We run our own arc-welding and light handling cells, and we repair the machines ourselves. We need a floor-mounted six-axis robot arm that reaches over a fixture and turns a welding torch in any direction. The torch cable must run inside the forearm and wrist, because cables that hang outside catch on fixtures. Air carries grinding dust, spatter and some splashed water.

A crash should cost us a cheap part and an hour or two, not a piece of the arm's structure. Cables, and worn drive parts outside the gearboxes, must be replaceable with the arm on its anchors. The control cabinet exists and is not part of this order. We expect 400 arms a year across our sites and partners.

| Item | Target or limit |
|---|---|
| Payload | 6 kg |
| Reach, base axis to wrist centre | 1,738 mm |
| Static tool moment at the wrist | 10 N m across the tool axis, 3 N m about it |
| Travel, axes 1 to 3 | 300°, 200°, 200° |
| Travel, axes 4 to 6 | 340°, 200°, 340° |
| Speed, axes 1 to 3 / 4 and 5 / 6 | 150 / 380 / 550°/s |
| Repeatability | ±0.1 mm |
| Torch cable inside the arm | up to 30 mm diameter |
| Mass without cabinet | 300 kg at most |
| Supply | three-phase 220 V, 5 kVA |
| Protection | IP54 |
| Position kept without mains | 6 months |
| Existing floor plates | four M16 on 208 x 320 mm |
| Existing tools | eight M4 on a 56 mm circle, 62 mm spigot, 4 mm pin |
| Price of the arm | below €24,000 |

The designer's answer:

**What 6 kg at 1.74 m asks of the joints**

1. **Link lengths.** The shoulder stands 130 mm before the base axis, the lower arm is 690 mm long, and the wrist centre lies 880 mm out and 260 mm above the elbow axis. Reach is 130 + 690 + √(880² + 260²) = 1,738 mm.

2. **A plain serial arm, without link rods or balancer.** A parallel link would keep the elbow motor low, but it locks when its rods fall into line, so it gives less than 180° where 200° is asked. Stretched out, the payload alone takes 6 × 9.81 × 1.76 = 104 N m at the shoulder. With the links I estimate 892 N m, which a 2.5 kW motor can hold, so a balancer would only add parts to maintain.

3. **Drives.** All motors are bought 220 V servos with brakes and absolute encoders. Axes 1 to 3 have cycloidal reducers, and axes 4 to 6 have strain-wave units. The reducers contain the main bearings.

| Axis | Motor torque × ratio × efficiency | Rated, N m | Static need, N m |
|---|---|---|---|
| 1 | 9.5 × 116.4 × 0.72 | 800 | none, vertical axis |
| 2 | 12 × 111 × 0.80 | 1,070 | 892, estimated |
| 3 | 4 × 121 × 0.85 | 410 | 329, estimated |
| 4 | (1.91 × 50/30 − 1.4) × 50 × 0.8 = 71 | 70 | 10 from the tool |
| 5 | (1.27 × 40/30 − 0.7) × 50 × 0.8 = 40 | 32 | 10 from the tool |
| 6 | (1.27 × 25/30 × 2 − 1.06) × 30 × 0.8 = 25 | 22 | 3 from the tool |

The links' own off-centre weight adds to axes 4 and 5. The bearings of reducer 1 allow 3,920 N m of tilt, against an estimated 2,700 at the shoulder's peak.

4. **Iron below, aluminium above.** Base, turret and gear housing are cast iron, which the 300 kg limit allows. From the lower arm outward the castings are A356. The shoulder has 1,070 − 892 = 178 N m to spare, and 26 kg more at the elbow axis would use it up.

**Keeping the middle of the arm open**

5. **Axis 1 is hollow.** A motor on the axis would send fifteen leads round the outside. Motor 1 therefore stands aside and drives a centre gear of 76 teeth with a pinion of 24. The leads rise through a 44 mm sleeve. With 0.98 m free to twist, 168° makes 171° a metre; the cable allows 360. Seven M10 screws from above hold the turret on the gear housing; with screws from below, the centre gear would come out only with the arm off its anchors. The shoulder's peak pulls 4 × 2,700/(7 × 0.232) = 6.7 kN on a screw, or about 8 as they are unevenly spaced, against 40 kN of preload. Friction holds 7 × 40 × 0.15 × 0.116 = 4.9 kN m against a swing peak of 2.

6. **Wrist motors in the forearm.** Motors behind the elbow could drive through nested tubes, but that needs two more right-angle gear pairs. Two 400 W motors with belts cost less. The forearm cranks above its roll axis and leaves an open way below for the torch cable.

7. **Wrist leads wind instead of twisting.** Axis 4 offers only about 204 mm of straight length, and 190° over that is 930° a metre. The leads lie still in a printed guide tube and wind on its 78 mm drum: π × 84 × 190/360 = 139 mm, which a loop takes up by moving 70 mm. The tube keeps a 33 mm way for the torch cable.

8. **A fork holds the wrist on both sides.** Reducer 5 sits on one side and a 65 x 85 x 10 bearing on the other. That bearing slides on its trunnion, so the reducer alone places the wrist sideways. The drive of axis 6 enters through the trunnion and turns the corner in a 2:1 spiral bevel pair, beside the 44 mm sleeve.

**Crashes that should end in a cheap part**

9. **Swing stop.** A 26 mm post of S355 in a rubber block meets a steel stop at 194 mm radius. Peak torque gives 2,000/0.194 = 10.3 kN. At a lever of 50 mm that is about 300 MPa in the post, below its yield of 345, so it stays straight. A runaway bends it, and it is renewed.

10. **Shoulder and elbow stops.** A cast striker runs between two rubber blocks at the shoulder. At the elbow a steel pin with a rubber ring runs between two cast lugs, and the pin is meant to give way; that it bends before its aluminium seat crushes must be worked out. Both stops stand 2° beyond the working range. A shoulder runaway, at an estimated 62 kN, tilts reducer 1 with 62 × 0.152 = 9.4 kN m, against 3.9 allowed: the blocks need a longer, softer stroke.

**Dust, leads and a flat battery**

11. **Covers.** Flat rubber gaskets, 2 mm thick and squeezed to 1.6, lie under every cover. Lip seals run on hardened sleeves at axes 1 and 6.

12. **Outer harness.** From turret to elbow the leads run in a corrugated conduit that bows outward. In the base they leave backwards through the socket box. The wrist leads part at two connectors behind the elbow's rear plate.

13. **Backup.** An 8.5 Ah C cell at 1 mA lasts 8,500 hours, or 354 days. A small AA cell of about 2.4 Ah would last 100. The cell sits on a hatch of its own, and a capacitor bridges its change.

**Making 400 a year within the price**

- Base, turret, arm, elbow, forearm, wrist and covers: sand castings, machined at joints, seats and holes. Patterns suit this volume; milling hollow links from solid would waste most of the metal. Shapes carry draft and core openings.
- Gear housing: cast, then turned; its wide iron seat is ground.
- Sleeves, pins, flanges and shafts: turned, with seal tracks and bearing journals ground where needed.
- Pulleys: turned aluminium with milled grooves that run out at one open end.
- Plates, brackets and saddles: laser-cut sheet, bent where needed. One motor slide and one motor pulley serve all three belt drives.
- Buffers: moulded NBR. Gaskets: die-cut. Guide tube: printed PA12.
- Bought: motors, reducers, ground gears, bevel pair, belts, bearings, seals, conduit and connectors.

**Order of assembly**

1. Bolt reducer 1, with its centre gear, into the gear housing, set them on the base, and bolt the hub from below. Lower the turret on and screw it down from above.
2. Fit motor 1, then reducer 2, motor 2 and the shoulder buffers.
3. Press the stop pin into the lower arm and bolt the arm on.
4. Build the elbow with drives 3 and 4 on the bench and bolt it to the arm.
5. Fit roll flange and forearm, then push the guide tube in from the rear.
6. Slide the wrist into the fork, insert the trunnion with its shimmed pinion, then fit reducer 6 with the bevel wheel, and the tool flange.
7. Fit the wrist motors and belts, draw each slide back and lock it.
8. Pull in and clamp the harness, close the covers, grease, and set the zeros with pin gauges.

**Check against the brief**

- Payload: drives sized for 6 kg; shoulder at 83% and elbow at 80% of rated torque by estimate, to be tested.
- Reach: met, 1,738 mm.
- Tool moments: 10, 10 and 3 N m against 70, 32 and 22 rated; to be tested with the links' own weight.
- Travel: met by the joints, 336°, 220°, 228°, 380°, 240° and 380°. The conduit has only about 20 mm of length to spare over axes 2 and 3, by estimate; to be tested at both ends of travel.
- Speed: met by motor speed and ratio, 180, 180, 205, 430, 430 and 630°/s.
- Repeatability: to be tested. Play in the axis 1 gears alone gives 0.16/76/36.75 × 1,738 = 0.1 mm at full reach; the reducers' lost motion must be added.
- Torch cable: diameter met, 33 mm at the narrowest place. Running inside is missed: before the neck the forearm's underside is 24 mm above the roll axis, so the cable lies below it in the open. A cover must close this way. The cable needs slack in the fork; its bending at full wrist travel is to be tested.
- Mass: 225 kg estimated, to be weighed. The castings may add some 30 kg, still inside the limit, but what lies beyond the shoulder must be added to its 892 N m.
- Supply: voltage met. The motors add up to 7.1 kW, so 5 kVA relies on their not all pulling at once; the draw over a work cycle must be summed, then tested.
- IP54: to be tested. Midway between screws the elbow's gaskets may keep as little as 0.05 mm of squeeze; those plates need more screws or more stiffness. The plastic conduit needs a sleeve against spatter.
- Position without mains: met, 354 days.
- Floor and tool fixings: met, 18 mm holes for M16 on 208 x 320 mm; eight M4 on 56 mm, 62 mm spigot, 4 mm pin hole.
- Price: not costed; to be done before release. Sand castings, shared belt-drive parts and laser-cut plates serve it.
- Repair: belts and harness come out with the arm on its anchors, but the harness from base to elbow is changed as one. The centre gear of axis 1 is the longest job, but base and reducer 1 stay standing: with the harness drawn out, and lower arm and motor 1 off, the turret unscrews from above and lifts off, and the 156 mm gear passes the housing's 200 mm bore. The sleeve seal of axis 1 is a miss: it lies under reducer 1, which is screwed from below, and must be made removable from above. A shoulder runaway overloads reducer 1, which is a miss until the blocks are softer. After a runaway the reducer needs inspection and the elbow pin's seat must be gauged, so the repair time is to be tested. Post and pin sit pressed in blind holes and need a thread to pull them by. Axes 4 to 6 have no mechanical stops; the controller alone keeps them, and the wrist leads, within their travel. This stays open: add stops, or ask the buyer.
- Castings: small voids may remain under the turret's shoulder cheek and in the forearm covers. The first ones are to be sectioned, and feeders added where voids show.

design.py (build123d, millimetres) builds the pieces and their assembly, and ends with product, the parts list, where each made piece names the folder of its shop programs. Its other words: bodies: what moves as one, the first standing still; joins: how the copies of a body hold; joints: a tree, each at 0 in the pose drawn; couples: gears, screws, belts and cables; cables: drawn only; order: each copy with the way it comes from, and how far; show: about six seconds of the product at work; stands: false if it is held, hung or bolted down; mounted: what a wall, door or bench holds; yearly: how many are made in a year; spec: the ratings, loads, sizes and flows of such a product; drives: what moves each axis; tools: tool points with their payload. Part 1 of 5:

FILE: design.py
"""Six-axis hollow-wrist robot arm: 6 kg payload, 1,738 mm reach."""

import math
from bisect import bisect
from functools import cache
from itertools import accumulate
from typing import NamedTuple

from build123d import *


# ---- Axes. Each link has its own frame: x to the rear, y to the far side, z up.
SHOULDER_X, SHOULDER_Z = -130, 465  # axis 2 from axis 1 and from the floor
ARM_LENGTH = 690  # axis 2 to axis 3
ROLL_Z = 260  # axis 4 above axis 3
WRIST_X = -880  # wrist centre from axis 3
FLANGE_X = -160  # tool face from the wrist centre
LEAN, RISE, NOD = 44, 16, 10

# ---- Shop standards
DRAFT, LOFT_DRAFT, STOCK, LEAD_IN = 1.5, 3, 3, 0.5
EDGE_BREAK = 0.3  # on the cut edges that a hand meets; not drawn
SPOT, BLEND = 2, 3  # depth of a spot face; usual fillet between the members of a casting
PLAY, H7_PLAY = 0.04, 0.02  # a pilot in its H7 seat, taken off the pilot: a turned one, and the h7 of a bought unit
MILLED_FIT = 0.06  # F8, on a seat in aluminium that is too wide for the boring head and centres no gear
PRESS, TIGHT, SLIP = 0.08, 0.02, 0.02  # a sleeve in its seat; a dowel, or the tight ring of a bearing; its other ring
GASKET, SQUEEZED = 2, 1.6  # flat rubber, free and screwed down
CORD, RING_GROOVE = 2, (2.7, 1.6)  # O-rings, and the width and depth of their grooves
GRIP = 0.8  # a saddle on the conduit
SHEET, PLATE, STRAP = 3.04, 4.76, 1.52
PITCH = {3: 0.5, 4: 0.7, 5: 0.8, 6: 1, 8: 1.25, 10: 1.5, 12: 1.75}
CORE_DRILL = {3: 2.5, 4: 3.3, 5: 4.2, 6: 5, 8: 6.8, 10: 8.5, 12: 10.2}
CLEAR = {3: 3.4, 4: 4.5, 5: 5.5, 6: 6.6, 8: 9, 10: 11, 12: 13.5}
HEAD = {3: (5.5, 2.5), 4: (7, 3), 5: (8.5, 4), 6: (10, 5), 8: (13, 6), 10: (16, 8), 12: (18, 10)}  # ISO 4762: head, key
SINK = {3: 6.5, 4: 8, 5: 10, 6: 11, 8: 15, 10: 18, 12: 20}
WASHERS = {5: (5.3, 10, 1), 8: (8.4, 16, 1.6), 10: (10.5, 20, 2)}  # ISO 7089, 300 HV, on slots and under the screws that carry the arm on cast aluminium
DOWEL, DOWEL_SLIP = (8, 20), 8.03  # ISO 2338, clocks the castings; its hole in the part that is slid on
DOWEL_SLOT = 1, 11  # in the lower arm that hole is drawn out along the radius, so far and so deep: the pilot centres, and the dowel only clocks
ZERO_D, ZERO_DEPTH = 4, 7  # a pair of reamed holes across each joint: a pin gauge enters both at the axis's zero
SLEEVE_D, SLEEVE_BORE = 50, 44  # cable sleeves of axes 1, 4 and 6
TRACK_D, TRACK_LENGTH, TRACK_LEAD = 49.9, 25, (46.4, 4)  # where a lip seal runs on a sleeve, h11, and its lead-in to DIN 3760
CONDUIT_D = 42.5  # nominal width 36
MOUTH_D, MOUTH_R, MOUTH_RECESS, MOUTH_SEAT = 74, 11, (53, 3), 5  # a bell mouth that stands still over the turning end of a sleeve


class Motor(NamedTuple):
    """An AC servo with brake and encoder, by its catalogue sizes"""
    square: float
    flange: float
    pilot: float
    pilot_height: float
    circle: float
    screw: int
    shaft: float
    shaft_length: float
    stator: float  # these three are lengths from the flange face
    brake: float
    length: float
    key: tuple  # DIN 6885: width, height, length


MOTOR_2KW = Motor(130, 12, 110, 6, 145, 8, 22, 55, 110, 148, 180, (6, 6, 36))
MOTOR_2500W = MOTOR_2KW._replace(stator=126, brake=164, length=196)
MOTOR_1200W = Motor(80, 8, 70, 3, 90, 5, 19, 35, 112, 144, 170, (6, 6, 22))
MOTOR_400W = Motor(60, 7, 50, 3, 70, 4, 14, 30, 76, 106, 130, (5, 5, 18))
MOTOR_600W = MOTOR_400W._replace(stator=96, brake=126, length=150)

# ---- Base
FOOT, FOOT_PAD, FOOT_CORNER, PAD_HEIGHT = 360, 96, 26, 28
WEB_SQUARE, WEB_Z = 336, (8, 24)
ANCHORS, ANCHOR_D = (208, 320), 18  # for M16 anchors, 52 from the lifting eyes
DOWEL_AT, DOWEL_D, FIXTURE_AT, FIXTURE_D = (161, 112), 12, (140, 308), 9
EYE_CIRCLE = 440
DRUM_D, DRUM_TOP, DRUM_WALL = 280, 151, 10
LIP_D, LIP_TOP, WEEP_D, WEEP_X = (247, 257), 160, 8, 44  # a lip that stands up inside the gear housing's skirt, and two drains from the deck on the far side
DECK_Z, DECK_WALL = (104, 132), 24  # the face under the hub screws, the top of the deck, and its thickness round their boss
DRAIN_AT, DRAIN_Z, DRAIN_THREAD = 42, 117, 12  # the grease outlet of axis 1, from under the hub to the far side of the drum
BASE_COVER_D, BASE_COVER_Z, BASE_COVER_CIRCLE = 292, 10.5, 278
RIB, RIB_TOP, RIB_REACH = 16, 100, 172
BOX_X, BOX_WIDTH, BOX_TOP = 250, 190, 148
BOX_WINDOW, BOX_MID = (158, 104), 78
BULKHEAD_X, BULKHEAD_WINDOW, BASE_GLAND_AT = (130, 148), ((-60, 68), (29, 87)), (38, 56)  # between drum and socket box; the harness is drawn out through its window
# The post of axis 1 is a ductile steel pin in a rubber block. A stall (10 kN) leaves it straight. A runaway at full speed and reach (690 J)
# bends it by 30 degrees at 26 kN, which is all that the castings ever feel; it is then renewed.
POST_STEP, POST_TOP, POST_D, POST_SEAT, POST_HEAD = LIP_TOP, 219, 26, 32, (32, 3)
POST_BLOCK, POST_BOSS = (56, 46), (38, 120)

# ---- Axis 1: cycloidal reducer of size 120C, whose bearings allow 3,920 N m of tilt against 2,700 at the shoulder's peak
R1_HUB_D, R1_HUB_Z, R1_HUB_CIRCLE, R1_HUB_RECESS = 160, 128, 130, (94, 5)
R1_CASE_D, R1_CASE_Z, R1_FLANGE_D, R1_FLANGE_Z, R1_CIRCLE = 200, (136, 204), 250, (172, 192), 232
R1_INPUT_D, R1_INPUT_Z, R1_RATIO = 86, (160, 206), 36.75
GEAR_MODULE, GEAR_TEETH, PINION_TEETH, GEAR_WIDTH = 2, 76, 24, 14  # the reducer maker's pair, case-hardened and ground
BACKLASH = 0.08  # off each gear: the centres may close by 0.22, and the tool loses 0.1 at full reach
GEAR_PILOT, GEAR_CIRCLE, GEAR_WEB = 62, 74, 7
GEAR_CENTRES, MOTOR1_ANGLE = GEAR_MODULE * (GEAR_TEETH + PINION_TEETH) / 2, 37
PINION_ROOM, PINION_Z, PINION_HUB, PINION_SINK, END_WASHER = 58, (205, 290), 34, (30, 13), (29, 4)
PINION_BEARING, PINION_BALL, PINION_BEARING_Z, PINION_BOSS = (35, 62, 14), 8, 229, (80, 227)  # 6007, just over the teeth: of a peak of 950 N it leaves the motor's shaft 230
HOUSING_Z, HOUSING_SKIRT, HOUSING_SPIGOT = 153, 262, (206, 4)

# ---- Turret
TURRET_Z, TURRET_TOP, LEDGE_TOP, BOSS_TOP = 222, 268, 250, 298
TURRET_NOSE, TURRET_TAIL, TURRET_SIDE, LEDGE_SIDE = -214, 186, 150, 168
SHOULDER_D, SHOULDER_Y, TURRET_PARTING = 270, (-60, 15), -41
CHAMBER_D, CHAMBER_TOP, GLAND_Z = 172, 284, 292
STOP_X, STOP_D, STOP_LENGTH, STOP_SPIGOT = -194, 28, 22, (25, 32)
CLAMP_X, CLAMP_Y, CLAMP_THICK, CLAMP_SADDLE = (-48, 62), (-104, -82), 9.53, (50, -72)  # the black plate on the boss, which holds the conduit's lower end
BRACKET_X, BRACKET_Y, BRACKET_TOP, BRACKET_FOOT = (92, 172), -163, 384, 36
BRACKET_SADDLE, BRACKET_SLOPE = (126, 348), 52

# ---- Axes 2 and 3: cycloidal reducers of sizes 110E and 40E, measured outward from the seat of the case


class Cycloidal(NamedTuple):
    seat_y: float
    flange_d: float
    flange: float
    circle: float
    screws: int
    case_d: float
    case_z: tuple
    output_d: float
    output_z: float
    screw: int
    cluster: tuple  # (bolt circle, angles) of each of the three clusters
    input_d: float
    motor_z: float
    ratio: float


R2 = Cycloidal(-60, 248, 20, 228, 24, 200, (-18, 33), 180, 66, 10, ((112, (-12, 12)), (156, (-17, 0, 17))), 35, -38, 111)
R3 = Cycloidal(-62, 190, 14, 174, 16, 150, (-22, 22), 130, 46, 8, ((68, (0,)), (106, (-21, 0, 21))), 30, -42, 121)
SEAL_WIDTH, SEAL_RIM = 8, 15  # shaft seals: outside diameter over the shaft

# ---- Ranges of axes 2 and 3, and their stops
SHOULDER_RANGE, ELBOW_RANGE, OVERRUN = (-85, 135), (-78, 150), 2  # forward from upright; upward from square; from a limit to its stop
# Axis 2: a striker on the lower arm runs between two rubber blocks of 90 Shore A, which lie against cast abutments. A runaway at full speed
# and reach (560 J) squeezes a block by two thirds, at 62 kN: 70 MPa in the iron and 60 in the striker.
BUFFER, BUFFER_R, BUFFER_HOLES = (48, 44, 25), 152, (12, 18)  # along the blow, along the radius, high; its screws, from its middle and apart
RELIEF_AT, RELIEF_TURN, RELIEF_LEAN, RELIEF_D = (-132, -106), 232, 24, 280  # a scallop in the deck's edge; it leaves the arm the stroke of the front block
BUFFER_FACES, ABUTMENT, STRIKER_Y = (38, 32), 54, -66  # the rear block's face over axis 2 and the front one's before it
# Axis 3: a pin with a rubber ring on the lower arm runs between two cast lugs. They are stronger than the pin, which a runaway bends; it is then renewed.
PIN_AT, PIN_Y = (120, -17), -88  # radius and angle from the axis; the face of the pin's boss
PIN_EAR, PIN_EAR_Y = (100, 52), (-92, -132)  # carries the elbow's pin behind the end of the arm: its width at the axis and round the pin
PIN_SHANK, PIN_D, PIN_HEAD, PIN_RING = (22, 32), 25, (31, 3), (40, 17)
STOP_LUG, STOP_LUG_Y = (32, 40), -85  # along the radius and round it; its top
LUG_TOE, LUG_HEEL = (30, 60, 10), 65  # its buttress: length, slope and radius of the toe before it, and how far round the hub the heel reaches
SHOULDER_ZERO = (146, 22)  # with the lower arm upright, an 8 mm pin passes the turret's lug into this hole

# ---- Lower arm. Rows: along, rear edge, front edge, inner face, outer face, fullness
ARM_MID = 127
ARM_ROWS = [(-125, -125, 125, 97, 190, 9), (20, -124, 125, 97, 190, 9), (70, -106, 122, 97, 190, 8), (120, -78, 117, 97, 188, 6),
            (175, -61, 109, 98, 175, 4.5), (240, -57, 98, 100, 173, 4), (310, -58, 84, 102, 173, 4), (400, -64, 68, 105, 175, 4),
            (490, -72, 55, 104, 177, 4), (560, -79, 52, 97, 180, 4.5), (610, -85, 66, 89, 184, 6), (650, -90, 86, 87, 185, 8),
            (680, -92, 92, 87, 185, 9), (782, -92, 92, 87, 185, 9)]
ARM_ROOM_ROWS = [(135, -58, 104, 106, 158, 4), (175, -53, 101, 106, 157, 4), (240, -49, 90, 108, 156, 4), (310, -50, 76, 110, 156, 4),
                 (400, -56, 60, 113, 157, 4), (490, -64, 47, 112, 158, 4), (545, -69, 44, 108, 159, 4), (585, -72, 46, 104, 160, 4)]
HUB_RECESS = ((218, -150), (160, -128))  # diameter and floor at axes 2 and 3
HUB_RELIEF = 48  # round the grease port
JACKING = 32  # degrees to each side of the shoulder's screw clusters: open threads, to push the arm off its pilot
CHANNEL, CHANNEL_Y = [(172, -26), (172, 62), (360, 44), (566, 28), (566, -48), (360, -34)], -166
SADDLES, SADDLE_Y, SADDLE_SPAN, SADDLE_WIDTH = ((277, 10), (419, -10)), -175, 66, 14
STRIKER_PAD, STRIKER_PAD_Y = ((120, 190), (6, 120)), -120  # in the hollow, behind the striker and the blind zero hole
CORE_PLUGS, CORE_PLUG_D, CORE_PLUG_Y = ((230, 20), (480, -8)), 50, -98

# ---- Elbow
NECK_D, ELBOW_X, ELBOW_WALL = 200, (-204, -11), 12
ELBOW_HUB_D, ELBOW_Y, MOTOR3_ROOM = 200, (-62, 40), 166
SIDE_Y, SIDE_X, SIDE_Z, SIDE_RIM = -105, (-156, -32), (168, 322), 14
FITTING_AT, FITTING_THREAD = (-112, 214), 40
FITTING_ASIDE = 38  # the screw in the side plate's lower edge stands so far from the fitting's axis, where a driver passes the spout
WEB_PANEL, WEB_PANEL_Y = [(-194, 146), (-110, 14), (-99, 50), (-78, 80), (-46, 102), (-46, 146)], -60  # sunk behind the rib of the web's front edge
EAR_D, EAR_X, MOTOR4_X, MOTOR4_ANGLE = 150, -86, -76, -27
OUTLET_AT, OUTLET_D, OUTLET_WALL = (-126, 110), 32, 8
GUARD_X, GUARD_GAP, GUARD_BOSS, GUARD_GLAND_AT, GUARD_GLAND_D = -43, 2.5, 24, (-54, 298), 22  # a plate between the roll belt and the loop of the wrist leads

# ---- Axis 4: hollow strain-wave unit of size 40
R4_X, R4_FLANGE_D, R4_FLANGE, R4_CIRCLE, R4_CASE_D, R4_CASE = -165, 170, 14, 156, 140, 45
R4_OUTPUT_D, R4_OUTPUT, R4_OUTPUT_CIRCLE, R4_INPUT_D, R4_INPUT, R4_RATIO = 126, 20, 108, 72, 75, 50
INPUT_BORE, R4_PULLEY_CIRCLE, BULKHEAD = 52, 63, 18
ROLL_PILOT, TOOL_PILOT, PILOT_DEPTH, SLEEVE_SEAT = 84, 70, 3, 14
ROLL_FLANGE_X, ROLL_SPIGOT, NECK_CIRCLE, NECK_WALL = (-216, -206), 58, 78, 16
NECK_LOW_SCREWS = (22, -72)

# ---- Harness
# Each end of a length that moves is clamped: a worm-drive clip draws the rubber insert round the leads tight on the tongue of a bracket.
BUNDLE_D, TONGUE, HOLDER_WIDTH, HOLDER_HOLES, HOLDER_REACH = 43.7, 22, 18, (48, 60), 67  # under the clip; holes and end of the foot from its middle
CLIP_BAND, CLIP_AT, CLIP_WORM = (0.7, 9), 11.5, 105  # its height on the tongue, and the angle of its worm from there
HOLDER_ANGLE, HOLDER_SPACER = 112, (5.3, 10, 3)  # how the bracket lies on the turret
# A guide tube in the roll sleeve keeps the torch cable from the wrist leads, which lie still in a channel on its back.
# Behind the belt guard they wind on its drum, as a band, like a clock spring.
TORCH_WAY, TORCH_OFFSET, GUIDE_WALL, CHANNEL_ANGLE = 33, 3.8, 1.5, 58
ROLL_SLEEVE_X, BAND_X, REEL_D, REEL_WALL, REEL_GAP, REEL_SPIGOT = -49.5, -37.5, 78, 3, (-25, 48), 50  # the gap lets the leads out of the drum
TIE, TIE_ANGLE = (1.2, 4.8), -42  # holds the band on the drum
LOOP_CLIP_R, LOOP_CLIP_ANGLE, LOOP_GLAND, LOOP_TAB = 63, 262, (21, 14), 16.5  # a P-clip holds its other end on the guard
CONNECTOR, CONNECTOR_R, CONNECTOR_ANGLE = (40, 12, 29), (73, 60), 205  # power and signal, on the guard: the wrist's harness parts here
CONNECTOR_PEG = 6.5
BIGHT = 112  # from axis 4 to the middle of the band's turn, which runs in and out by 70
BRAID_D = 42  # a braided sleeve round the leads of axis 1

# ---- Forearm, from the wrist centre
NECK_X = ROLL_FLANGE_X[0] - WRIST_X
TIP_R, FORK_SLOPE, FORE_Y, FORE_RIM, TRAY_Y = 58, 18, 108, 8, 96
FORE_BELLY, FORE_BACK, FORE_HEEL, FORE_REAR = 24, 160, -44, 642
FORE_CORNERS = [(250, FORE_BELLY, 60), (492, FORE_BELLY, 40), (552, FORE_HEEL, 40), (FORE_REAR, FORE_HEEL, 24), (FORE_REAR, 96, 40), (560, FORE_BACK, 50), (288, FORE_BACK, 70)]
NECK_ROWS = [(474, 26, 96, -70, 70, 4), (520, -12, 92, -92, 92, 3.5), (570, -58, 94, -101, 101, 2.8), (615, -93, 98, -101, 101, 2.2),
             (645, -100, 100, -100, 100, 2), (NECK_X + 8, -100, 100, -100, 100, 2)]  # along, belly, back, sides, fullness
FORK_Y, FORK_ROOT, FORK_HUB = (-86, 76), 196, (98, 58)
TROUGH_AT, TROUGH_BEND, TROUGH_R = (262, 109), 87, 45  # the fork's root is rounded for the torch cable, and stays 22 above axis 4
TUNNEL_WIDTH, TUNNEL_X, FORE_WALL = 98, (462, 520), 6
RISER_X, RISER_SIZE, RISER_Z = 588, (64, 40), (44, 56)  # where the wrist leads climb out of the tunnel
COVER_SCREWS = [(144, -4), (294, FORE_BELLY + 7), (433, FORE_BELLY + 7), (635, 20), (596, 123), (447, 153), (287, 149), (124, 96)]
COVER_SKIRT, COVER_HEIGHT, COVER_STEP, COVER_BEVEL, COVER_WALL = 7, (20, 28), (240, 280), 15, 4.5

# ---- Belts: HTD 5M, 9 wide
BELT_PITCH, BELT_WIDTH, BELT_BACK, CORD_OFFSET = 5, 9, 1.7, 0.57
MOTOR_TEETH, PULLEY_TEETH, BELT_LENGTH = 30, {4: 50, 5: 40, 6: 25}, {4: 500, 5: 800, 6: 925}
PULLEY_FLANGE, PULLEY_FACE, PULLEY_HUB = 3, 10.5, (28, 9)
GROOVE_DEPTH, GROOVE_R, GROOVE_FLANK, GROOVE_TIP = 2.16, 1.6, 6, 0.5  # the HTD 5M groove: round floor, open flanks, rounded tips
PULLEY_GAP = 8.5  # from the motor's face
MOTOR5_ANGLE, MOTOR6_ANGLE = 17, 14
SLIDE_SIZE, SLIDE_CORNER, SLIDE_SLOTS, SLIDE_TRAVEL, MOTOR_WINDOW = (100, 94), 20, (66, 78), 4, 82  # the screws stand outside both runs of the belt
SLIDE_RING = 86  # the slide of motor 4 closes an outside wall: it bears on metal, over an O-ring

# ---- Axis 5: strain-wave unit of size 32, from the wrist housing's near face
WRIST_Y, WRIST_D, WRIST_X1, WRIST_TAIL, WRIST_BORE = (-47, 52), 104, -95, 36, 82
R5_FLANGE_D, R5_FLANGE, R5_CIRCLE, R5_CASE_D, R5_PILOT = 148, 16, 133, 116, 90
R5_HUB_D, R5_HUB_CIRCLE, R5_SPIGOT, R5_INPUT_D, R5_PULLEY_CIRCLE, R5_RATIO = 100, 85, (70, 2.5), 40, 28, 50
TRUNNION_D, TRUNNION_HEAD, TRUNNION_SPIGOT, TRUNNION_CIRCLE, TRUNNION_Y = 65, 71, 44, 54, (47, 94)
FORK_BEARING, FORK_BALL, FORK_BEARING_Y, SHAFT_BEARING = (65, 85, 10), 5.5, 62, (15, 32, 9)  # 6813 and 6002
BEVEL_SEAL = 18, 28, 7  # between the bearings of the bevel shaft

# ---- Axis 6: bevel pair and hollow strain-wave unit of size 32, from the wrist housing's front face
BEVEL_MODULE, BEVEL_TEETH, BEVEL_FACE, BEVEL_BORE = 1.5, (26, 52), 9, 12
BEVEL_SPIRAL, BEVEL_BACKLASH, PINION_SHIM, WHEEL_SHIM = 30, 0.08, (12, 18, 0.5), 0.46  # the shims are picked at assembly, to set contact and backlash
R6_CASE_D, R6_CASE, R6_CIRCLE, R6_PILOT = 140, 38, 126, 90
R6_OUTPUT_D, R6_OUTPUT, R6_INPUT_D, R6_INPUT, R6_RATIO = 100, 45, 62, 50, 30
TOOL_D, TOOL_CIRCLE, TOOL_SPIGOT, TOOL_HOLES = 109, 86, (62, 6), 56  # tool face: 62 h7 spigot, 8 x M4 on 56, pin 4 H7

# ---- Sockets and battery board
SOCKET_Y, SOCKET_STEP, SOCKET_HOLES, SOCKET_CUT = 28, 52, (103, 32), (86, 35)  # heavy-duty housings of size 16B
EARTH_AT = {"base": (-28, BOX_MID), "turret": (-36, 128), "elbow": (-160, 130), "forearm": (520, 36)}  # an M4 stud on each link that carries live parts
EARTH_FACE, LOCK_WASHER, LUG = 22, (4.3, 8, 0.5), (0.8, 8, 4.5, 8)  # lug: thickness, reach, barrel and its length
BOARD_SIZE, BOARD_HOLES, BOARD_Y, STANDOFF = (84, 36), (76, 28), -58, 8
HATCH_SIZE, HATCH_WINDOW, HATCH_HOLES = (56, 110), (40, 87), (28, 98)  # the board comes out on a hatch of its own
EARTH_STUD = 8, 1, 8  # flange, its thickness, length
CELL_X, CELL_PEGS, BOARD_PLUG = 24.5, (11.9, 43.7), (34, 7.3)  # the plus pin of the holder for a C cell, its pegs from there, and the plug

WAYS = {"+X": Vector(1, 0, 0), "-X": Vector(-1, 0, 0), "+Y": Vector(0, 1, 0), "-Y": Vector(0, -1, 0), "+Z": Vector(0, 0, 1), "-Z": Vector(0, 0, -1)}


def polar(r, angle, centre=(0, 0)):
    return centre[0] + r * math.cos(math.radians(angle)), centre[1] + r * math.sin(math.radians(angle))


def spread(count, start=0):
    return [start + 360 * k / count for k in range(count)]


def ring(d, angles, centre=(0, 0)):
    return [polar(d / 2, a, centre) for a in angles]


def corners(w, h, centre=(0, 0), turn=0):
    return [polar(j * h / 2, turn + 90, polar(i * w / 2, turn, centre)) for i, j in ((1, 1), (-1, 1), (-1, -1), (1, -1))]


def point(way, level, spot):
    """A spot (x, y), (x, z) or (y, z) on the face that lies across way at level."""
    return Vector(*spot[:"XYZ".index(way[1])], level, *spot["XYZ".index(way[1]):])


def facing(way, level, spot=(0, 0), turn=0):
    """The place at that spot whose z runs along way, and whose x lies at the angle turn on the face."""
    return Location(Plane(point(way, level, spot), point(way, 0, polar(1, turn)), WAYS[way]))


class Cut(NamedTuple):
    """Machined features that enter a face: drill, tap (blind), tap through, ream, sink (counterbore), seat (bored), back (faced from behind), groove (for an O-ring)."""
    kind: str
    name: str
    d: float
    depth: float
    way: str
    level: float
    spots: list = [(0, 0)]
    above: float = 0  # stock over the face that goes with it
    cored: float = 0  # diameter that is open before

    def places(self, lift=0):
        return [facing(self.way, self.level, s) * Pos(0, 0, lift) for s in self.spots]


class Flat(NamedTuple):
    """A machined face: all that stands over the level within the rectangle goes."""
    name: str
    way: str
    level: float
    centre: tuple
    size: tuple
    above: float = 2 * STOCK
    corner: float = 0
    turn: float = 0


def cutters(cut):
    """The solids that one feature takes away."""
    if isinstance(cut, Flat):
        rim = Wire.make_rect(*cut.size)
        rim = rim.fillet_2d(cut.corner, rim.vertices()) if cut.corner else rim
        return [facing(cut.way, cut.level, cut.centre, cut.turn) * Solid.extrude(Face(rim), (0, 0, cut.above))]
    r, top = cut.d / 2, cut.above or 0.5
    side = [(r, top), (r, -cut.depth)]
    if cut.kind == "tap":
        side += [(CORE_DRILL[cut.d] / 2, -cut.depth), (CORE_DRILL[cut.d] / 2, -cut.depth - 3 * PITCH[cut.d])]
    if cut.kind == "seat" and not cut.above:
        side = [(r + LEAD_IN + 0.01, 0.01), (r, -LEAD_IN), (r, -cut.depth)]
    core = cut.cored / 2 if cut.kind == "groove" else 0
    points = [(core, side[0][1]), *side, (core, side[-1][1])]
    tool = Solid.revolve(Face(Wire.make_polygon([(x, 0, z) for x, z in points])), 360, Axis.Z)
    return [place * tool for place in cut.places()]


def machine(cuts):
    """Cuts the features into the part that is being built: faces and seats in turn, then the holes."""
    for cut in cuts:
        if isinstance(cut, Flat) or cut.kind in ("seat", "back", "sink"):
            add(cutters(cut), mode=Mode.SUBTRACT)
    if holes := [tool for cut in cuts if isinstance(cut, Cut) and cut.kind not in ("seat", "back", "sink") for tool in cutters(cut)]:
        add(holes, mode=Mode.SUBTRACT)


def threads(cuts):
    return [{"male": False, "d": c.d, "pitch": PITCH[c.d], "from": list(p.position), "to": list((p * Pos(0, 0, -c.depth)).position)}
            for c in cuts if isinstance(c, Cut) and c.kind.startswith("tap") for p in c.places()]


def profile(start, outside, inside=(), edge=LEAD_IN):
    """The half section (r, z) of a round piece, with its outer corners chamfered. outside, inside: steps (diameter, up to z) from start."""
    def side(steps):
        return [(d / 2, z) for (d, to), since in zip(steps, [start, *(s[1] for s in steps)]) for z in (since, to)]
    loop, out = side(outside) + side(inside or [(0, outside[-1][1])])[::-1], []
    for a, b, c in zip(loop[-1:] + loop, loop, loop[1:] + loop[:1]):
        before, after = math.dist(a, b), math.dist(b, c)
        if edge and b[0] and (b[0] - a[0]) * (c[1] - b[1]) > (b[1] - a[1]) * (c[0] - b[0]) and min(before, after) > 2 * edge:
            out += [tuple(q + (p - q) * edge / way for p, q in zip(end, b)) for end, way in ((a, before), (c, after))]
        else:
            out.append(b)
    return out


def turned(points, place=Location()):
    """The solid of revolution of a half section, about the z of place."""
    with BuildPart() as round_part:
        with BuildSketch(Plane.XZ):
            Polygon(*points, align=None)
        revolve(axis=Axis.Z)
    return round_part.part.solid().moved(place)


def outline(points, radius=0):
    """A flat face through corners (x, y) or (x, y, radius)."""
    with BuildSketch() as sketch:
        Polygon(*[p[:2] for p in points], align=None)
        for p in points:
            if r := p[2] if len(p) > 2 else radius:
                fillet(sketch.vertices().sort_by_distance(p[:2])[0], r)
    face = sketch.sketch.face()
    return face if face.normal_at().Z > 0 else -face


def tangent(centre, r, to, side):
    """Where the line from the point to touches the circle: side 1 lies anticlockwise from the point."""
    angle = math.degrees(math.atan2(to[1] - centre[1], to[0] - centre[0]) + side * math.acos(r / math.dist(centre, to)))
    return polar(r, angle, centre)


def lobe(centre, r, points):
    """A face through corners (x, y, radius), anticlockwise, which a circle closes between the last and the first."""
    first, last = tangent(centre, r, points[0][:2], -1), tangent(centre, r, points[-1][:2], 1)
    a, b = (math.degrees(math.atan2(p[1] - centre[1], p[0] - centre[0])) for p in (last, first))
    with BuildSketch() as sketch:
        with BuildLine():
            Polyline(first, *[p[:2] for p in points], last)
            ThreePointArc(last, polar(r, a + (b - a) % 360 / 2, centre), first)
        make_face()
        for p in points:
            if len(p) > 2:
                fillet(sketch.vertices().sort_by_distance(p[:2])[0], p[2])
    face = sketch.sketch.face()
    return face if face.normal_at().Z > 0 else -face


def belted(r0, r1, centres):
    """The face round two circles, one at the origin and one along x."""
    a = math.degrees(math.acos((r0 - r1) / centres))
    with BuildSketch() as sketch:
        with BuildLine():
            ThreePointArc(polar(r0, a), (-r0, 0), polar(r0, -a))
            Line(polar(r0, -a), polar(r1, -a, (centres, 0)))
            ThreePointArc(polar(r1, -a, (centres, 0)), (centres + r1, 0), polar(r1, a, (centres, 0)))
            Line(polar(r1, a, (centres, 0)), polar(r0, a))
        make_face()
    return sketch.sketch.face()


def disc(d, centre=(0, 0)):
    return Face(Wire.make_circle(d / 2, Plane((*centre, 0))))


def inset(face, by):
    return Face(face.outer_wire().offset_2d(-by))


ACROSS = {"X": Plane.YZ, "Y": Plane.XZ, "Z": Plane.XY}


def laid_on(face, axis, level):
    """A flat face, drawn in (x, y), (x, z) or (y, z), at that level on the axis."""
    return Pos(point("+" + axis, level, (0, 0))) * (ACROSS[axis] * face)


def prism(face, axis, start, end):
    return Solid.extrude(laid_on(face, axis, start), point("+" + axis, end - start, (0, 0)))


def drafted(face, axis, parting, *ends, edge=0, angle=DRAFT):
    """A prism that narrows from the parting to each end, where its edge is rounded."""
    halves = []
    for end in ends:
        base, way = laid_on(face, axis, parting), point("+" + axis, end - parting, (0, 0))
        with BuildPart() as half:
            extrude(base if base.normal_at().dot(way) > 0 else -base, abs(end - parting), taper=angle)
            if edge:
                fillet(half.faces().sort_by(Axis((0, 0, 0), way))[-1].edges(), edge)
        halves.append(half.part.solid())
    return halves[0].fuse(*halves[1:]).solid() if halves[1:] else halves[0]


def blend(members, radius=BLEND, where=lambda edge: True):
    """Adds members to the casting that is being built, with a fillet where they meet it."""
    add(members)
    fillet(edges(Select.NEW).filter_by(where), radius)


def pilot(d):
    return d - PLAY


def h7(d):
    return d - H7_PLAY


def zero_hole(way, level, spot):
    return Cut("ream", "Zero hole", ZERO_D, ZERO_DEPTH, way, level, [spot], above=2)


def slide_face(way, level, motor, angle):
    """The seat of a motor slide, with room for its travel."""
    return Flat("Face for the motor slide", way, level, motor, (SLIDE_SIZE[0] + SLIDE_TRAVEL + 1, SLIDE_SIZE[1] + 2), 6, SLIDE_CORNER + 1, angle)


def holder_spots(angle, centre=(0, 0)):
    """The screws of a harness bracket whose foot points that way from the bundle."""
    return [polar(r, angle, centre) for r in HOLDER_HOLES]


def span(xs, ys, radius=0):
    return outline([(xs[0], ys[0]), (xs[1], ys[0]), (xs[1], ys[1]), (xs[0], ys[1])], radius)


def pitch_d(teeth):
    return teeth * BELT_PITCH / math.pi


def belt_centres(axis):
    """The distance of the pulleys for the stock belt of that axis."""
    straight = BELT_LENGTH[axis] - (PULLEY_TEETH[axis] + MOTOR_TEETH) * BELT_PITCH / 2
    return (straight + math.sqrt(straight**2 - 2 * (pitch_d(PULLEY_TEETH[axis]) - pitch_d(MOTOR_TEETH)) ** 2)) / 4


def section(x, y0, y1, z0, z1, n, mid, slope):
    """The outline across X at x: y0 to y1 wide at height mid, z0 to z1 high. n: 2 an ellipse, 3 full, 6 nearly square; (above, below) if they differ. Both halves lean in from mid by slope, the draft."""
    y, half, edges = (y0 + y1) / 2, (y1 - y0) / 2, []
    for high, power in zip((z1 - mid, z0 - mid), n if isinstance(n, tuple) else (n, n)):
        lean = min(slope * abs(high), 0.6 * half)
        turns = [k * math.pi / 400 for k in range(401)]
        rise = [abs(math.sin(t)) ** (2 / power) if 0 < k < 400 else 0 for k, t in enumerate(turns)]
        fine = [Vector(x, y + (half - lean * r) * math.copysign(abs(math.cos(t)) ** (2 / power), math.cos(t)), mid + high * r) for t, r in zip(turns, rise)]
        run = [0, *accumulate((b - a).length for a, b in zip(fine, fine[1:]))]
        spots = [(bisect(run, s := run[-1] * k / 12) - 1, s) for k in range(1, 12)]
        points = [fine[0], *(fine[i] + (fine[i + 1] - fine[i]) * ((s - run[i]) / (run[i + 1] - run[i])) for i, s in spots), fine[-1]]
        ways = [Vector(0, -lean, way * high).normalized() * (run[-1] / 12) for way in (1, -1)]
        edges.append(Edge.make_spline(points, ways, parameters=list(range(13)), scale=False))
    return Wire(edges)


def rounded(s, depth, how):
    """Rows that close the end s over depth: a "dome", a barrel about "y" or "z" (which narrows at its tip, for draft), or "flat" with an edge of that radius."""
    x, y0, y1, z0, z1, n, mid = s
    y, out = (y0 + y1) / 2, []
    for f in (0.12, 0.2, 0.3, 0.4, 0.5, 0.6, 0.7, 0.8, 0.87, 0.93, 0.97, 0.99, 1):
        fy, fz = {"dome": (f, f), "y": (1, f), "z": (f, 1 - (1 - f) ** 4 * 1.3), "flat": (1, 1)}[how]
        edge = abs(depth) * (1 - f) * (how == "flat")
        out.append((x + depth * (1 - math.sqrt(1 - f * f)), y + (y0 - y) * fy + edge, y + (y1 - y) * fy - edge, mid + (z0 - mid) * fz + edge, mid + (z1 - mid) * fz - edge, n, mid))
    return out


def even(rows, count):
    """Rows at even steps, on curves that pass through the given ones and never overshoot them: a loft through uneven sections bulges."""
    flat = [(*r[:5], *(r[5] if isinstance(r[5], tuple) else (r[5], r[5])), r[6]) for r in rows]
    steps = [math.hypot(b[0] - a[0], max(abs(v - u) for u, v in zip(a[1:5], b[1:5]))) for a, b in zip(flat, flat[1:])]
    rates = [[(v - u) / h for u, v in zip(a, b)] for a, b, h in zip(flat, flat[1:], steps)]
    slopes = [rates[0], *([2 * p * q / (p + q) if p * q > 0 else 0 for p, q in zip(a, b)] for a, b in zip(rates, rates[1:])), rates[-1]]
    out = []
    for i in range(count):
        s, k = i * sum(steps) / (count - 1), 0
        while k < len(steps) - 1 and s > steps[k]:
            s, k = s - steps[k], k + 1
        t, h = s / steps[k], steps[k]
        r = [(1 + 2 * t) * (1 - t) ** 2 * a + t * (1 - t) ** 2 * h * p + t * t * (3 - 2 * t) * b + t * t * (t - 1) * h * q for a, b, p, q in zip(flat[k], flat[k + 1], slopes[k], slopes[k + 1])]
        out.append((*r[:5], (r[5], r[6]), r[7]))
    return out


def body(rows, start=None, end=None, at=Plane.XY, count=24):
    """A smooth solid along X through rows (x, y0, y1, z0, z1, n, mid). start, end: (depth, "z" or "flat") closes that end with a barrel or an edge radius."""
    for way, how in ((1, start), (-1, end)):
        first, *rest = rows[::way]
        rows = ((rounded(first, way * how[0], how[1]) if how else [first]) + rest)[::way]
    rows = even(rows, count)
    near = [(rows[max(k - 1, 0)], rows[min(k + 1, len(rows) - 1)]) for k in range(len(rows))]
    steep = [min(math.hypot(1, max(abs(b[1] - a[1]), abs(b[2] - a[2])) / (b[0] - a[0])), 4) for a, b in near]
    return Solid.make_loft([at * section(*r, math.tan(math.radians(LOFT_DRAFT)) * s) for r, s in zip(rows, steep)])


# ---------------------------------------------------------------- Base
QUARTERS = spread(4, 45)
SOCKET_PLATE_SCREWS = [(y, BOX_MID + z) for y in (-84, 0, 84) for z in (-60, 60)]
POST_AT, POST_FOOT, HOLDER_X = (-STOP_X, 0), POST_STEP - SPOT, BULKHEAD_X[1] - SPOT
BASE_JIG = [
    base_holder := Cut("tap", "Harness bracket screws", 5, 11, "+X", HOLDER_X, holder_spots(90, BASE_GLAND_AT)),
    Cut("drill", "Deck drains", WEEP_D, 30, "+Y", DRUM_D / 2, [(side * WEEP_X, DECK_Z[1] + WEEP_D / 2 + 0.5) for side in (-1, 1)], above=1),
    Cut("drill", "Grease outlet", CORE_DRILL[DRAIN_THREAD], DRUM_D / 2 - DRAIN_AT + 5, "+Y", DRUM_D / 2, [(0, DRAIN_Z)], above=2),
    drain_hole := Cut("tap", "Drain plug", DRAIN_THREAD, 16, "+Y", DRUM_D / 2, [(0, DRAIN_Z)], above=2),
    zero_hole("+Y", DRUM_D / 2, (0, DRUM_TOP - 8)),
]
BASE_FIXING = Cut("drill", "Fixture holes", FIXTURE_D, WEB_Z[1] - WEB_Z[0] + 1, "-Z", WEB_Z[0], corners(*FIXTURE_AT), above=1)
BASE_CUTS = [
    Flat("Feet", "-Z", 0, (0, 0), (FOOT + 20, FOOT + 20)),
    Cut("seat", "Face for the base cover", BASE_COVER_D + 4, 0, "-Z", BASE_COVER_Z, above=BASE_COVER_Z + 1, cored=DRUM_D - 2 * DRUM_WALL),
    base_cover_holes := Cut("tap", "Base cover screws", 5, 10, "-Z", BASE_COVER_Z, ring(BASE_COVER_CIRCLE, spread(8, 22.5))),
    Cut("seat", "Face for the hub screws", R1_HUB_D + 24, 0, "-Z", DECK_Z[0], above=STOCK + 1, cored=48),
    Cut("seat", "Seat of the bell mouth", MOUTH_D, MOUTH_SEAT, "-Z", DECK_Z[0], cored=48),
    Cut("drill", "Anchor holes", ANCHOR_D, PAD_HEIGHT + 1, "-Z", 0, corners(*ANCHORS)),
    Cut("ream", "Dowel holes", DOWEL_D, PAD_HEIGHT + 1, "-Z", 0, corners(2 * DOWEL_AT[0], 2 * DOWEL_AT[1])),
    Cut("seat", "Seat of reducer 1", R1_HUB_D, DECK_Z[1] - R1_HUB_Z, "+Z", DECK_Z[1], cored=48),
    Cut("seat", "Seat of the sleeve seal", SLEEVE_D + SEAL_RIM, SEAL_WIDTH, "+Z", R1_HUB_Z, cored=48),
    Cut("seat", "Way of the sleeve", SLEEVE_D + 6, R1_HUB_Z - SEAL_WIDTH - DECK_Z[0] + 1, "+Z", R1_HUB_Z - SEAL_WIDTH, above=1, cored=48),
    hub_holes := Cut("drill", "Hub screws", CLEAR[12], R1_HUB_Z - DECK_Z[0] + STOCK + 1, "+Z", R1_HUB_Z, ring(R1_HUB_CIRCLE, spread(9, 30))),
    Cut("drill", "Grease outlet", CLEAR[8], R1_HUB_Z - DRAIN_Z, "+Z", R1_HUB_Z, [(0, DRAIN_AT)]),
    Flat("Face for the post", "+Z", POST_FOOT, POST_AT, (POST_BLOCK[0] + 8, POST_BLOCK[1] + 8), 2 * SPOT, 10),
    Cut("seat", "Seat of the post", POST_D, POST_SEAT, "+Z", POST_FOOT, [POST_AT]),
    Cut("sink", "Faces for the anchors", 30, SPOT, "+Z", PAD_HEIGHT, corners(*ANCHORS)),
    Cut("sink", "Faces for the eyes", 31, SPOT, "+Z", PAD_HEIGHT, ring(EYE_CIRCLE, QUARTERS)),
    base_eyes := Cut("tap through", "Lifting eyes", 12, PAD_HEIGHT + 1, "-Z", 0, ring(EYE_CIRCLE, QUARTERS)),
    Flat("Face for the socket plate", "+X", BOX_X, (0, BOX_MID), (BOX_WIDTH + 10, 2 * BOX_MID), 8),
    Flat("Face for the harness bracket", "+X", HOLDER_X, (BASE_GLAND_AT[0], BASE_GLAND_AT[1] + HOLDER_REACH - 22), (HOLDER_WIDTH + 16, 50), 3 * SPOT, 10),
    socket_plate_holes := Cut("tap", "Socket plate screws", 5, 11, "+X", BOX_X, SOCKET_PLATE_SCREWS),
]


@cache
def base_outside():
    half, inner, parting = FOOT / 2, FOOT / 2 - FOOT_PAD, WEB_Z[0]
    pad = outline([(inner, inner), (half - 10, inner), (half, inner + 10), (half, half - FOOT_CORNER), (half - FOOT_CORNER, half), (inner + 10, half), (inner, half - 10)], 4)
    rib = outline([(DRUM_D / 2 - 8, WEB_Z[1] - 4), (RIB_REACH + 3, WEB_Z[1] - 4), (DRUM_D / 2 - 8, RIB_TOP + 12)])
    rib = prism(rib, "Y", -RIB, RIB) & drafted(span((100, 200), (-RIB / 2 - 2, RIB / 2 + 2)), "Z", parting, 2 * RIB_TOP)
    with BuildPart() as base:
        add(drafted(disc(DRUM_D + 5), "Z", parting, DRUM_TOP, edge=2, angle=1))
        blend(drafted(disc(LIP_D[1] + 0.5), "Z", DRUM_TOP - 1, LIP_TOP, edge=1.5), 1.5)
        blend([Rot(0, 0, a) * rib for a in QUARTERS], 4)
        add(drafted(span((80, BOX_X + 6), (-BOX_WIDTH / 2 - 2, BOX_WIDTH / 2 + 2), 5), "Z", parting, BOX_TOP, edge=3, angle=1))
        blend(drafted(span((-WEB_SQUARE / 2, WEB_SQUARE / 2), (-WEB_SQUARE / 2, WEB_SQUARE / 2), 40), "Z", parting, WEB_Z[1], edge=3))
        blend(drafted(span((DRUM_D / 2 + 8, BOX_X - 8), (-60, 60), 8), "Z", BOX_TOP - 4, POST_STEP, edge=3))
        add([Rot(0, 0, a - 45) * drafted(pad, "Z", parting, -STOCK, PAD_HEIGHT, edge=1.5) for a in QUARTERS])
        add(drafted(disc(LIP_D[0]), "Z", LIP_TOP + 1, DECK_Z[1], edge=5, angle=2), mode=Mode.SUBTRACT)
    return base.part


@cache
def base_room():
    """The hollows of drum and socket box"""
    roof, half, floor = DECK_Z[1] - DECK_WALL, BOX_WINDOW[0] / 2, BOX_MID - BOX_WINDOW[1] / 2
    with BuildPart() as room:
        add(drafted(disc(DRUM_D - 2 * DRUM_WALL + 4), "Z", WEB_Z[0], -20, roof, edge=14, angle=1))
        add(drafted(disc(R1_HUB_D + 40), "Z", roof + 2, DECK_Z[0] - STOCK, edge=3, angle=60), mode=Mode.SUBTRACT)
        fillet(edges(Select.NEW), 16)
        add(drafted(disc(48), "Z", DECK_Z[0] - 10, DRUM_TOP + 10))
        add(drafted(span((-half, half), (floor, roof - 16), 8), "X", BULKHEAD_X[0], 60, angle=1))
        add(prism(span(*BULKHEAD_WINDOW, 14), "X", BULKHEAD_X[0] - 20, BULKHEAD_X[1] + 20))
        add(drafted(span((-half - 1, half + 1), (floor - 1, floor + BOX_WINDOW[1] + 1), 8), "X", BOX_X + 12, BULKHEAD_X[1], edge=5, angle=1))
        add(drafted(span((BULKHEAD_X[1] - 2, POST_AT[0] + POST_BOSS[0] / 2), (-POST_BOSS[0] / 2, POST_BOSS[0] / 2), 1), "Z", BOX_TOP, POST_BOSS[1], edge=4), mode=Mode.SUBTRACT)
    return room.part


def make_base():
    with BuildPart() as base:
        add(base_outside())
        add(base_room(), mode=Mode.SUBTRACT)
        machine([*BASE_CUTS, *BASE_JIG, BASE_FIXING])
    return base.part


# ---------------------------------------------------------------- Turret
SHOULDER, MOTOR1_AT = (SHOULDER_X, SHOULDER_Z), polar(GEAR_CENTRES, MOTOR1_ANGLE)
R1_SCREWS = ring(R1_CIRCLE, spread(8, MOTOR1_ANGLE + 22.5))
TURRET_SEAT, TURRET_SCREWS = TURRET_Z + 35, ring(R1_CIRCLE, (0, 73, 127, 160, 232, 262, 321))  # from above, between the case screws, and clear of shoulder wall and motor pilot; the fifth takes 2.6 off the free end of the front abutment
MOTOR1_SCREWS = ring(MOTOR_2KW.circle, spread(4, MOTOR1_ANGLE + 45), MOTOR1_AT)
R1_DOWEL = ring(R1_CIRCLE, [MOTOR1_ANGLE + 45])
BRACKET_SCREWS = [(x, BRACKET_Y + 23) for x in (BRACKET_X[1] - 16, BRACKET_X[0] + 16)]
CLAMP_SCREWS = [(x, CLAMP_Y[1] - 9) for x in (-26, -3, 20)]
LUG_Y = (-48, 10)
PINION_SEAT, HOLDER_Z = PINION_BEARING_Z + PINION_BEARING[2] + 3, BOSS_TOP + 2.5
EYE_Z = (TURRET_Z + TURRET_TOP) / 2
TURRET_EYES = {"-Y": (SPOT - TURRET_SIDE, (-44, EYE_Z)), "+Y": (TURRET_SIDE - SPOT, (-130, EYE_Z)), "+X": (TURRET_TAIL - 4, (-120, (TURRET_Z + LEDGE_TOP) / 2))}
BUFFER_Y = SHOULDER_Y[0] - STOCK
# The blocks of axis 2, rear and front: the middle of each, and the way of the blow
BUFFERS = [((SHOULDER_X + BUFFER_R, SHOULDER_Z + BUFFER_FACES[0] - BUFFER[0] / 2), -90), ((SHOULDER_X - BUFFER_FACES[1] + BUFFER[0] / 2, SHOULDER_Z - BUFFER_R), 0)]


def reducer_seat(r, motor, centre):
    """Seats and holes for a cycloidal reducer on the near face, and for its seal and motor on the far one. The datum bore is cut with the first, and the others are centred on it."""
    motor_y, room = r.seat_y - r.motor_z, -r.case_z[0] + STOCK
    return [Cut("seat", "Seat of the reducer", r.case_d, room, "-Y", r.seat_y, [centre]),  # H7; seats over 100 are not bored, but ground in iron, and finish-milled to a plug gauge in aluminium
            Cut("seat", "Datum bore", r.input_d + 6, -r.motor_z - room + STOCK + 1, "-Y", r.seat_y + room, [centre], above=1),
            Cut("tap", "Case screws", 8, 18, "-Y", r.seat_y, ring(r.circle, spread(r.screws, 180 / r.screws), centre)),
            Cut("tap through", "Grease inlet", 10, -r.motor_z - room + STOCK + 1, "+Y", motor_y + STOCK, ring(r.case_d - 16, [180], centre)),
            Cut("seat", "Motor face", motor.circle + 24, 0, "+Y", motor_y, [centre], above=2 * STOCK),
            Cut("tap", "Motor screws", motor.screw, 10, "+Y", motor_y, ring(motor.circle, QUARTERS, centre)),  # blind, to keep the grease in
            Cut("seat", "Motor pilot", motor.pilot, motor.pilot_height + 0.5, "+Y", motor_y, [centre]),
            Cut("seat", "Seat of the seal", r.input_d + SEAL_RIM, SEAL_WIDTH, "+Y", motor_y - motor.pilot_height - 0.5, [centre])]


def stop_lugs():
    """The two lugs between which the stop pin of axis 3 runs; they stand on the near face, clear of the reducer, each in a buttress on the hub."""
    reach, ring_r, clear_d = PIN_AT[0] + STOP_LUG[0] / 2, PIN_RING[0] / 2, ELBOW_HUB_D + 8
    face, back = ring_r - 1, ring_r + STOP_LUG[1]
    tip, root = [(reach, face, 5), (reach, back, 5)], (clear_d / 2 + 3, face)
    lug = [*tip, *[(math.sqrt(clear_d**2 / 4 - y**2), y, 3) for y in (back, face)]]
    buttress = [*tip, (*polar(ELBOW_HUB_D / 2 - 5, LUG_HEEL), 0), (*polar(-LUG_TOE[0], LUG_TOE[1], root), 0), (*root, LUG_TOE[2])]
    with BuildPart() as lugs:
        for side, angle in zip((-1, 1), ELBOW_RANGE):
            for plan, top in ((buttress, R3.seat_y), (lug, STOP_LUG_Y)):
                add(drafted(Rot(0, 0, 90 + PIN_AT[1] + angle + side * OVERRUN) * outline([(x, side * y, r) for x, y, r in plan]), "Y", 0, top, 8, edge=2, angle=1))
    return lugs.part


def buffer_spots(centre=(0, 0), turn=0):
    return ring(BUFFER_HOLES[1], (turn + 90, turn - 90), polar(BUFFER_HOLES[0], turn, centre))

def shoulder_wall():
    """The wall round axis 2. An ear on its rim carries the rear block and its abutment, and is backed by a gusset."""
    (x, z), _ = BUFFERS[0]
    rim, out, foot = SHOULDER_X + SHOULDER_D / 2, x + BUFFER[1] / 2 + 8, z - BUFFER[0] / 2 - ABUTMENT - 10
    with BuildSketch() as side:
        add(lobe(SHOULDER, SHOULDER_D / 2 + 1, [(TURRET_NOSE - 16, 320, 200), (TURRET_NOSE - 1, TURRET_Z + 10), (-36, TURRET_Z + 10), (-36, 340, 60)]))
        add(outline([(rim - 50, foot - 14), (out, foot, 14), (out, z + BUFFER[0] / 2 - 6, 14), (rim - 30, z + BUFFER[0] / 2 + 24)]))
        fillet([side.vertices().sort_by_distance(root)[0] for root in ((rim - 22, foot - 10), (rim - 10, z + BUFFER[0] / 2 + 16))], 12)
    gusset = outline([(out + 2, TURRET_PARTING + 1), (out + 2, SHOULDER_Y[1] + 5), (rim - 8, SHOULDER_Y[1] + 5)])
    return drafted(side.face(), "Y", TURRET_PARTING, BUFFER_Y, SHOULDER_Y[1], edge=6, angle=1) - prism(gusset, "Z", foot - 30, z + 80)


def abutments():
    """The cast blocks behind the two buffers of axis 2, on the near face of the turret."""
    ((x, z), _), ((front, _), _) = BUFFERS
    top, face, clear = z - BUFFER[0] / 2, front + BUFFER[0] / 2, SHOULDER_D / 2 + 6
    sides = [outline([(SHOULDER_X + clear, top), (SHOULDER_X + clear - 10, top - ABUTMENT), (x + BUFFER[1] / 2 - 2, top - ABUTMENT), (x + BUFFER[1] / 2 - 2, top)], 4),
             outline([(face, SHOULDER_Z - clear), (face, TURRET_TOP - 4), (face + ABUTMENT, TURRET_TOP - 4), (face + ABUTMENT, SHOULDER_Z - clear + 8)], 4)]
    return [drafted(side, "Y", BUFFER_Y + 2, STOP_LUG_Y, edge=2, angle=1) for side in sides]


def earth_stud(link, way, level, kind="tap through"):
    """A bare face and a thread for an earth lug"""
    return [Cut("seat", "Face for the earth lug", EARTH_FACE, 0, way, level, [EARTH_AT[link]], above=2 * SPOT), Cut(kind, "Earth screw", 4, 11, way, level, [EARTH_AT[link]])]


TURRET_CUTS = [
    Flat("Underside", "-Z", TURRET_Z, (-15, -10), (440, 350), 8),
    Cut("seat", "Seat of the gear housing", HOUSING_SPIGOT[0], HOUSING_SPIGOT[1] + 0.5, "-Z", TURRET_Z, cored=CHAMBER_D - 4),
    Cut("sink", "Counterbores", SINK[10], 0, "+Z", TURRET_SEAT, TURRET_SCREWS, above=SHOULDER_Z - SHOULDER_D / 2 + 10 - TURRET_SEAT),  # up past the abutment
    turret_holes := Cut("drill", "Turret screws", CLEAR[10], TURRET_SEAT - TURRET_Z + 1, "+Z", TURRET_SEAT, TURRET_SCREWS),
    Cut("seat", "Seat of the cable sleeve", SLEEVE_D, SLEEVE_SEAT, "-Z", CHAMBER_TOP),
    Cut("seat", "Way of the cables", SLEEVE_BORE, 8, "-Z", CHAMBER_TOP + SLEEVE_SEAT, above=1),
    Cut("ream", "Dowel", DOWEL[0] - TIGHT, DOWEL[1] / 2 + 2, "-Z", TURRET_Z, R1_DOWEL),
    turret_fixing := Cut("drill", "Fixture holes", FIXTURE_D, TURRET_TOP - TURRET_Z + 4, "-Z", TURRET_Z, [(168, -96), (-70, 134), (-84, -128)]),
    Cut("seat", "Seat of the swing stop", STOP_SPIGOT[0], STOP_SPIGOT[1] + 0.5, "-Z", TURRET_Z, [(STOP_X, 0)]),
    stop_hole := Cut("tap", "Stop screw", 8, 17, "-Z", TURRET_Z + STOP_SPIGOT[1] + 0.5, [(STOP_X, 0)]),
    Flat("Face for motor 1", "+Z", BOSS_TOP, MOTOR1_AT, (MOTOR_2KW.square + 4, MOTOR_2KW.square + 4), 6, 12, MOTOR1_ANGLE),
    Cut("seat", "Pilot of motor 1", MOTOR_2KW.pilot, MOTOR_2KW.pilot_height + 0.5, "+Z", BOSS_TOP, [MOTOR1_AT]),
    Cut("seat", "Way of the pinion", PINION_BEARING[1] + 4, BOSS_TOP - MOTOR_2KW.pilot_height - 0.5 - PINION_SEAT, "+Z", BOSS_TOP - MOTOR_2KW.pilot_height - 0.5, [MOTOR1_AT], above=1),
    Cut("seat", "Seat of the pinion bearing", PINION_BEARING[1], PINION_SEAT - TURRET_Z + 1, "+Z", PINION_SEAT, [MOTOR1_AT]),  # the motor's pilot is ground true to it
    Cut("tap", "Screws of motor 1", 8, 16, "+Z", BOSS_TOP, MOTOR1_SCREWS),
    Cut("tap through", "Grease inlet", 10, 24, "+Z", BOSS_TOP + 4, [(-48, 54)]),
    Cut("sink", "Faces for the harness bracket", HOLDER_SPACER[1] + 1, 0, "+Z", HOLDER_Z, holder_spots(HOLDER_ANGLE), above=STOCK),
    turret_holder := Cut("tap", "Harness bracket screws", 5, 9, "+Z", HOLDER_Z, holder_spots(HOLDER_ANGLE)),
    *earth_stud("turret", "+Z", TURRET_TOP - SPOT, "tap"),
    Flat("Step for the clamp plate", "-Y", CLAMP_Y[1] + 2, (sum(CLAMP_X) / 2, BOSS_TOP + 13), (CLAMP_X[1] - CLAMP_X[0] + 22, 26), 28, 10),  # cut from the side, under the stop lug
    Flat("Step for its arm", "-Y", CLAMP_SADDLE[1] + SADDLE_SPAN / 2 + 11, (CLAMP_SADDLE[0], BOSS_TOP + 13), (2 * (CLAMP_X[1] - CLAMP_SADDLE[0]) + 22, 26), SADDLE_SPAN / 2 + 22, 10),
    clamp_holes := Cut("tap", "Clamp plate screws", 6, 13, "+Z", BOSS_TOP, CLAMP_SCREWS),
    Flat("Face for the bracket", "+Z", LEDGE_TOP - 1, (sum(BRACKET_X) / 2, BRACKET_Y + 10), (104, 60), 6, 10),
    bracket_holes := Cut("tap", "Bracket screws", 6, 12, "+Z", LEDGE_TOP - 1, BRACKET_SCREWS),
    Cut("seat", "Face for reducer 2", SHOULDER_D + 4, 0, "-Y", R2.seat_y, [SHOULDER], above=2 * STOCK, cored=R2.case_d - 20),
    *reducer_seat(R2, MOTOR_2500W, SHOULDER),
    buffer_holes := Cut("tap", "Buffer screws", 5, 12, "-Y", BUFFER_Y, [spot for block in BUFFERS for spot in buffer_spots(*block)]),
    Cut("ream", "Zero hole", DOWEL[0], LUG_Y[1] - LUG_Y[0] + 1, "-Y", LUG_Y[0], [(SHOULDER_X - SHOULDER_ZERO[1], SHOULDER_Z + SHOULDER_ZERO[0])]),
    *[Cut("sink", "Face for the eye", 32, 0, way, level, [spot], above=6) for way, (level, spot) in TURRET_EYES.items()],
    *[Cut("tap", "Lifting eye", 10, 20, way, level, [spot]) for way, (level, spot) in TURRET_EYES.items()],
]
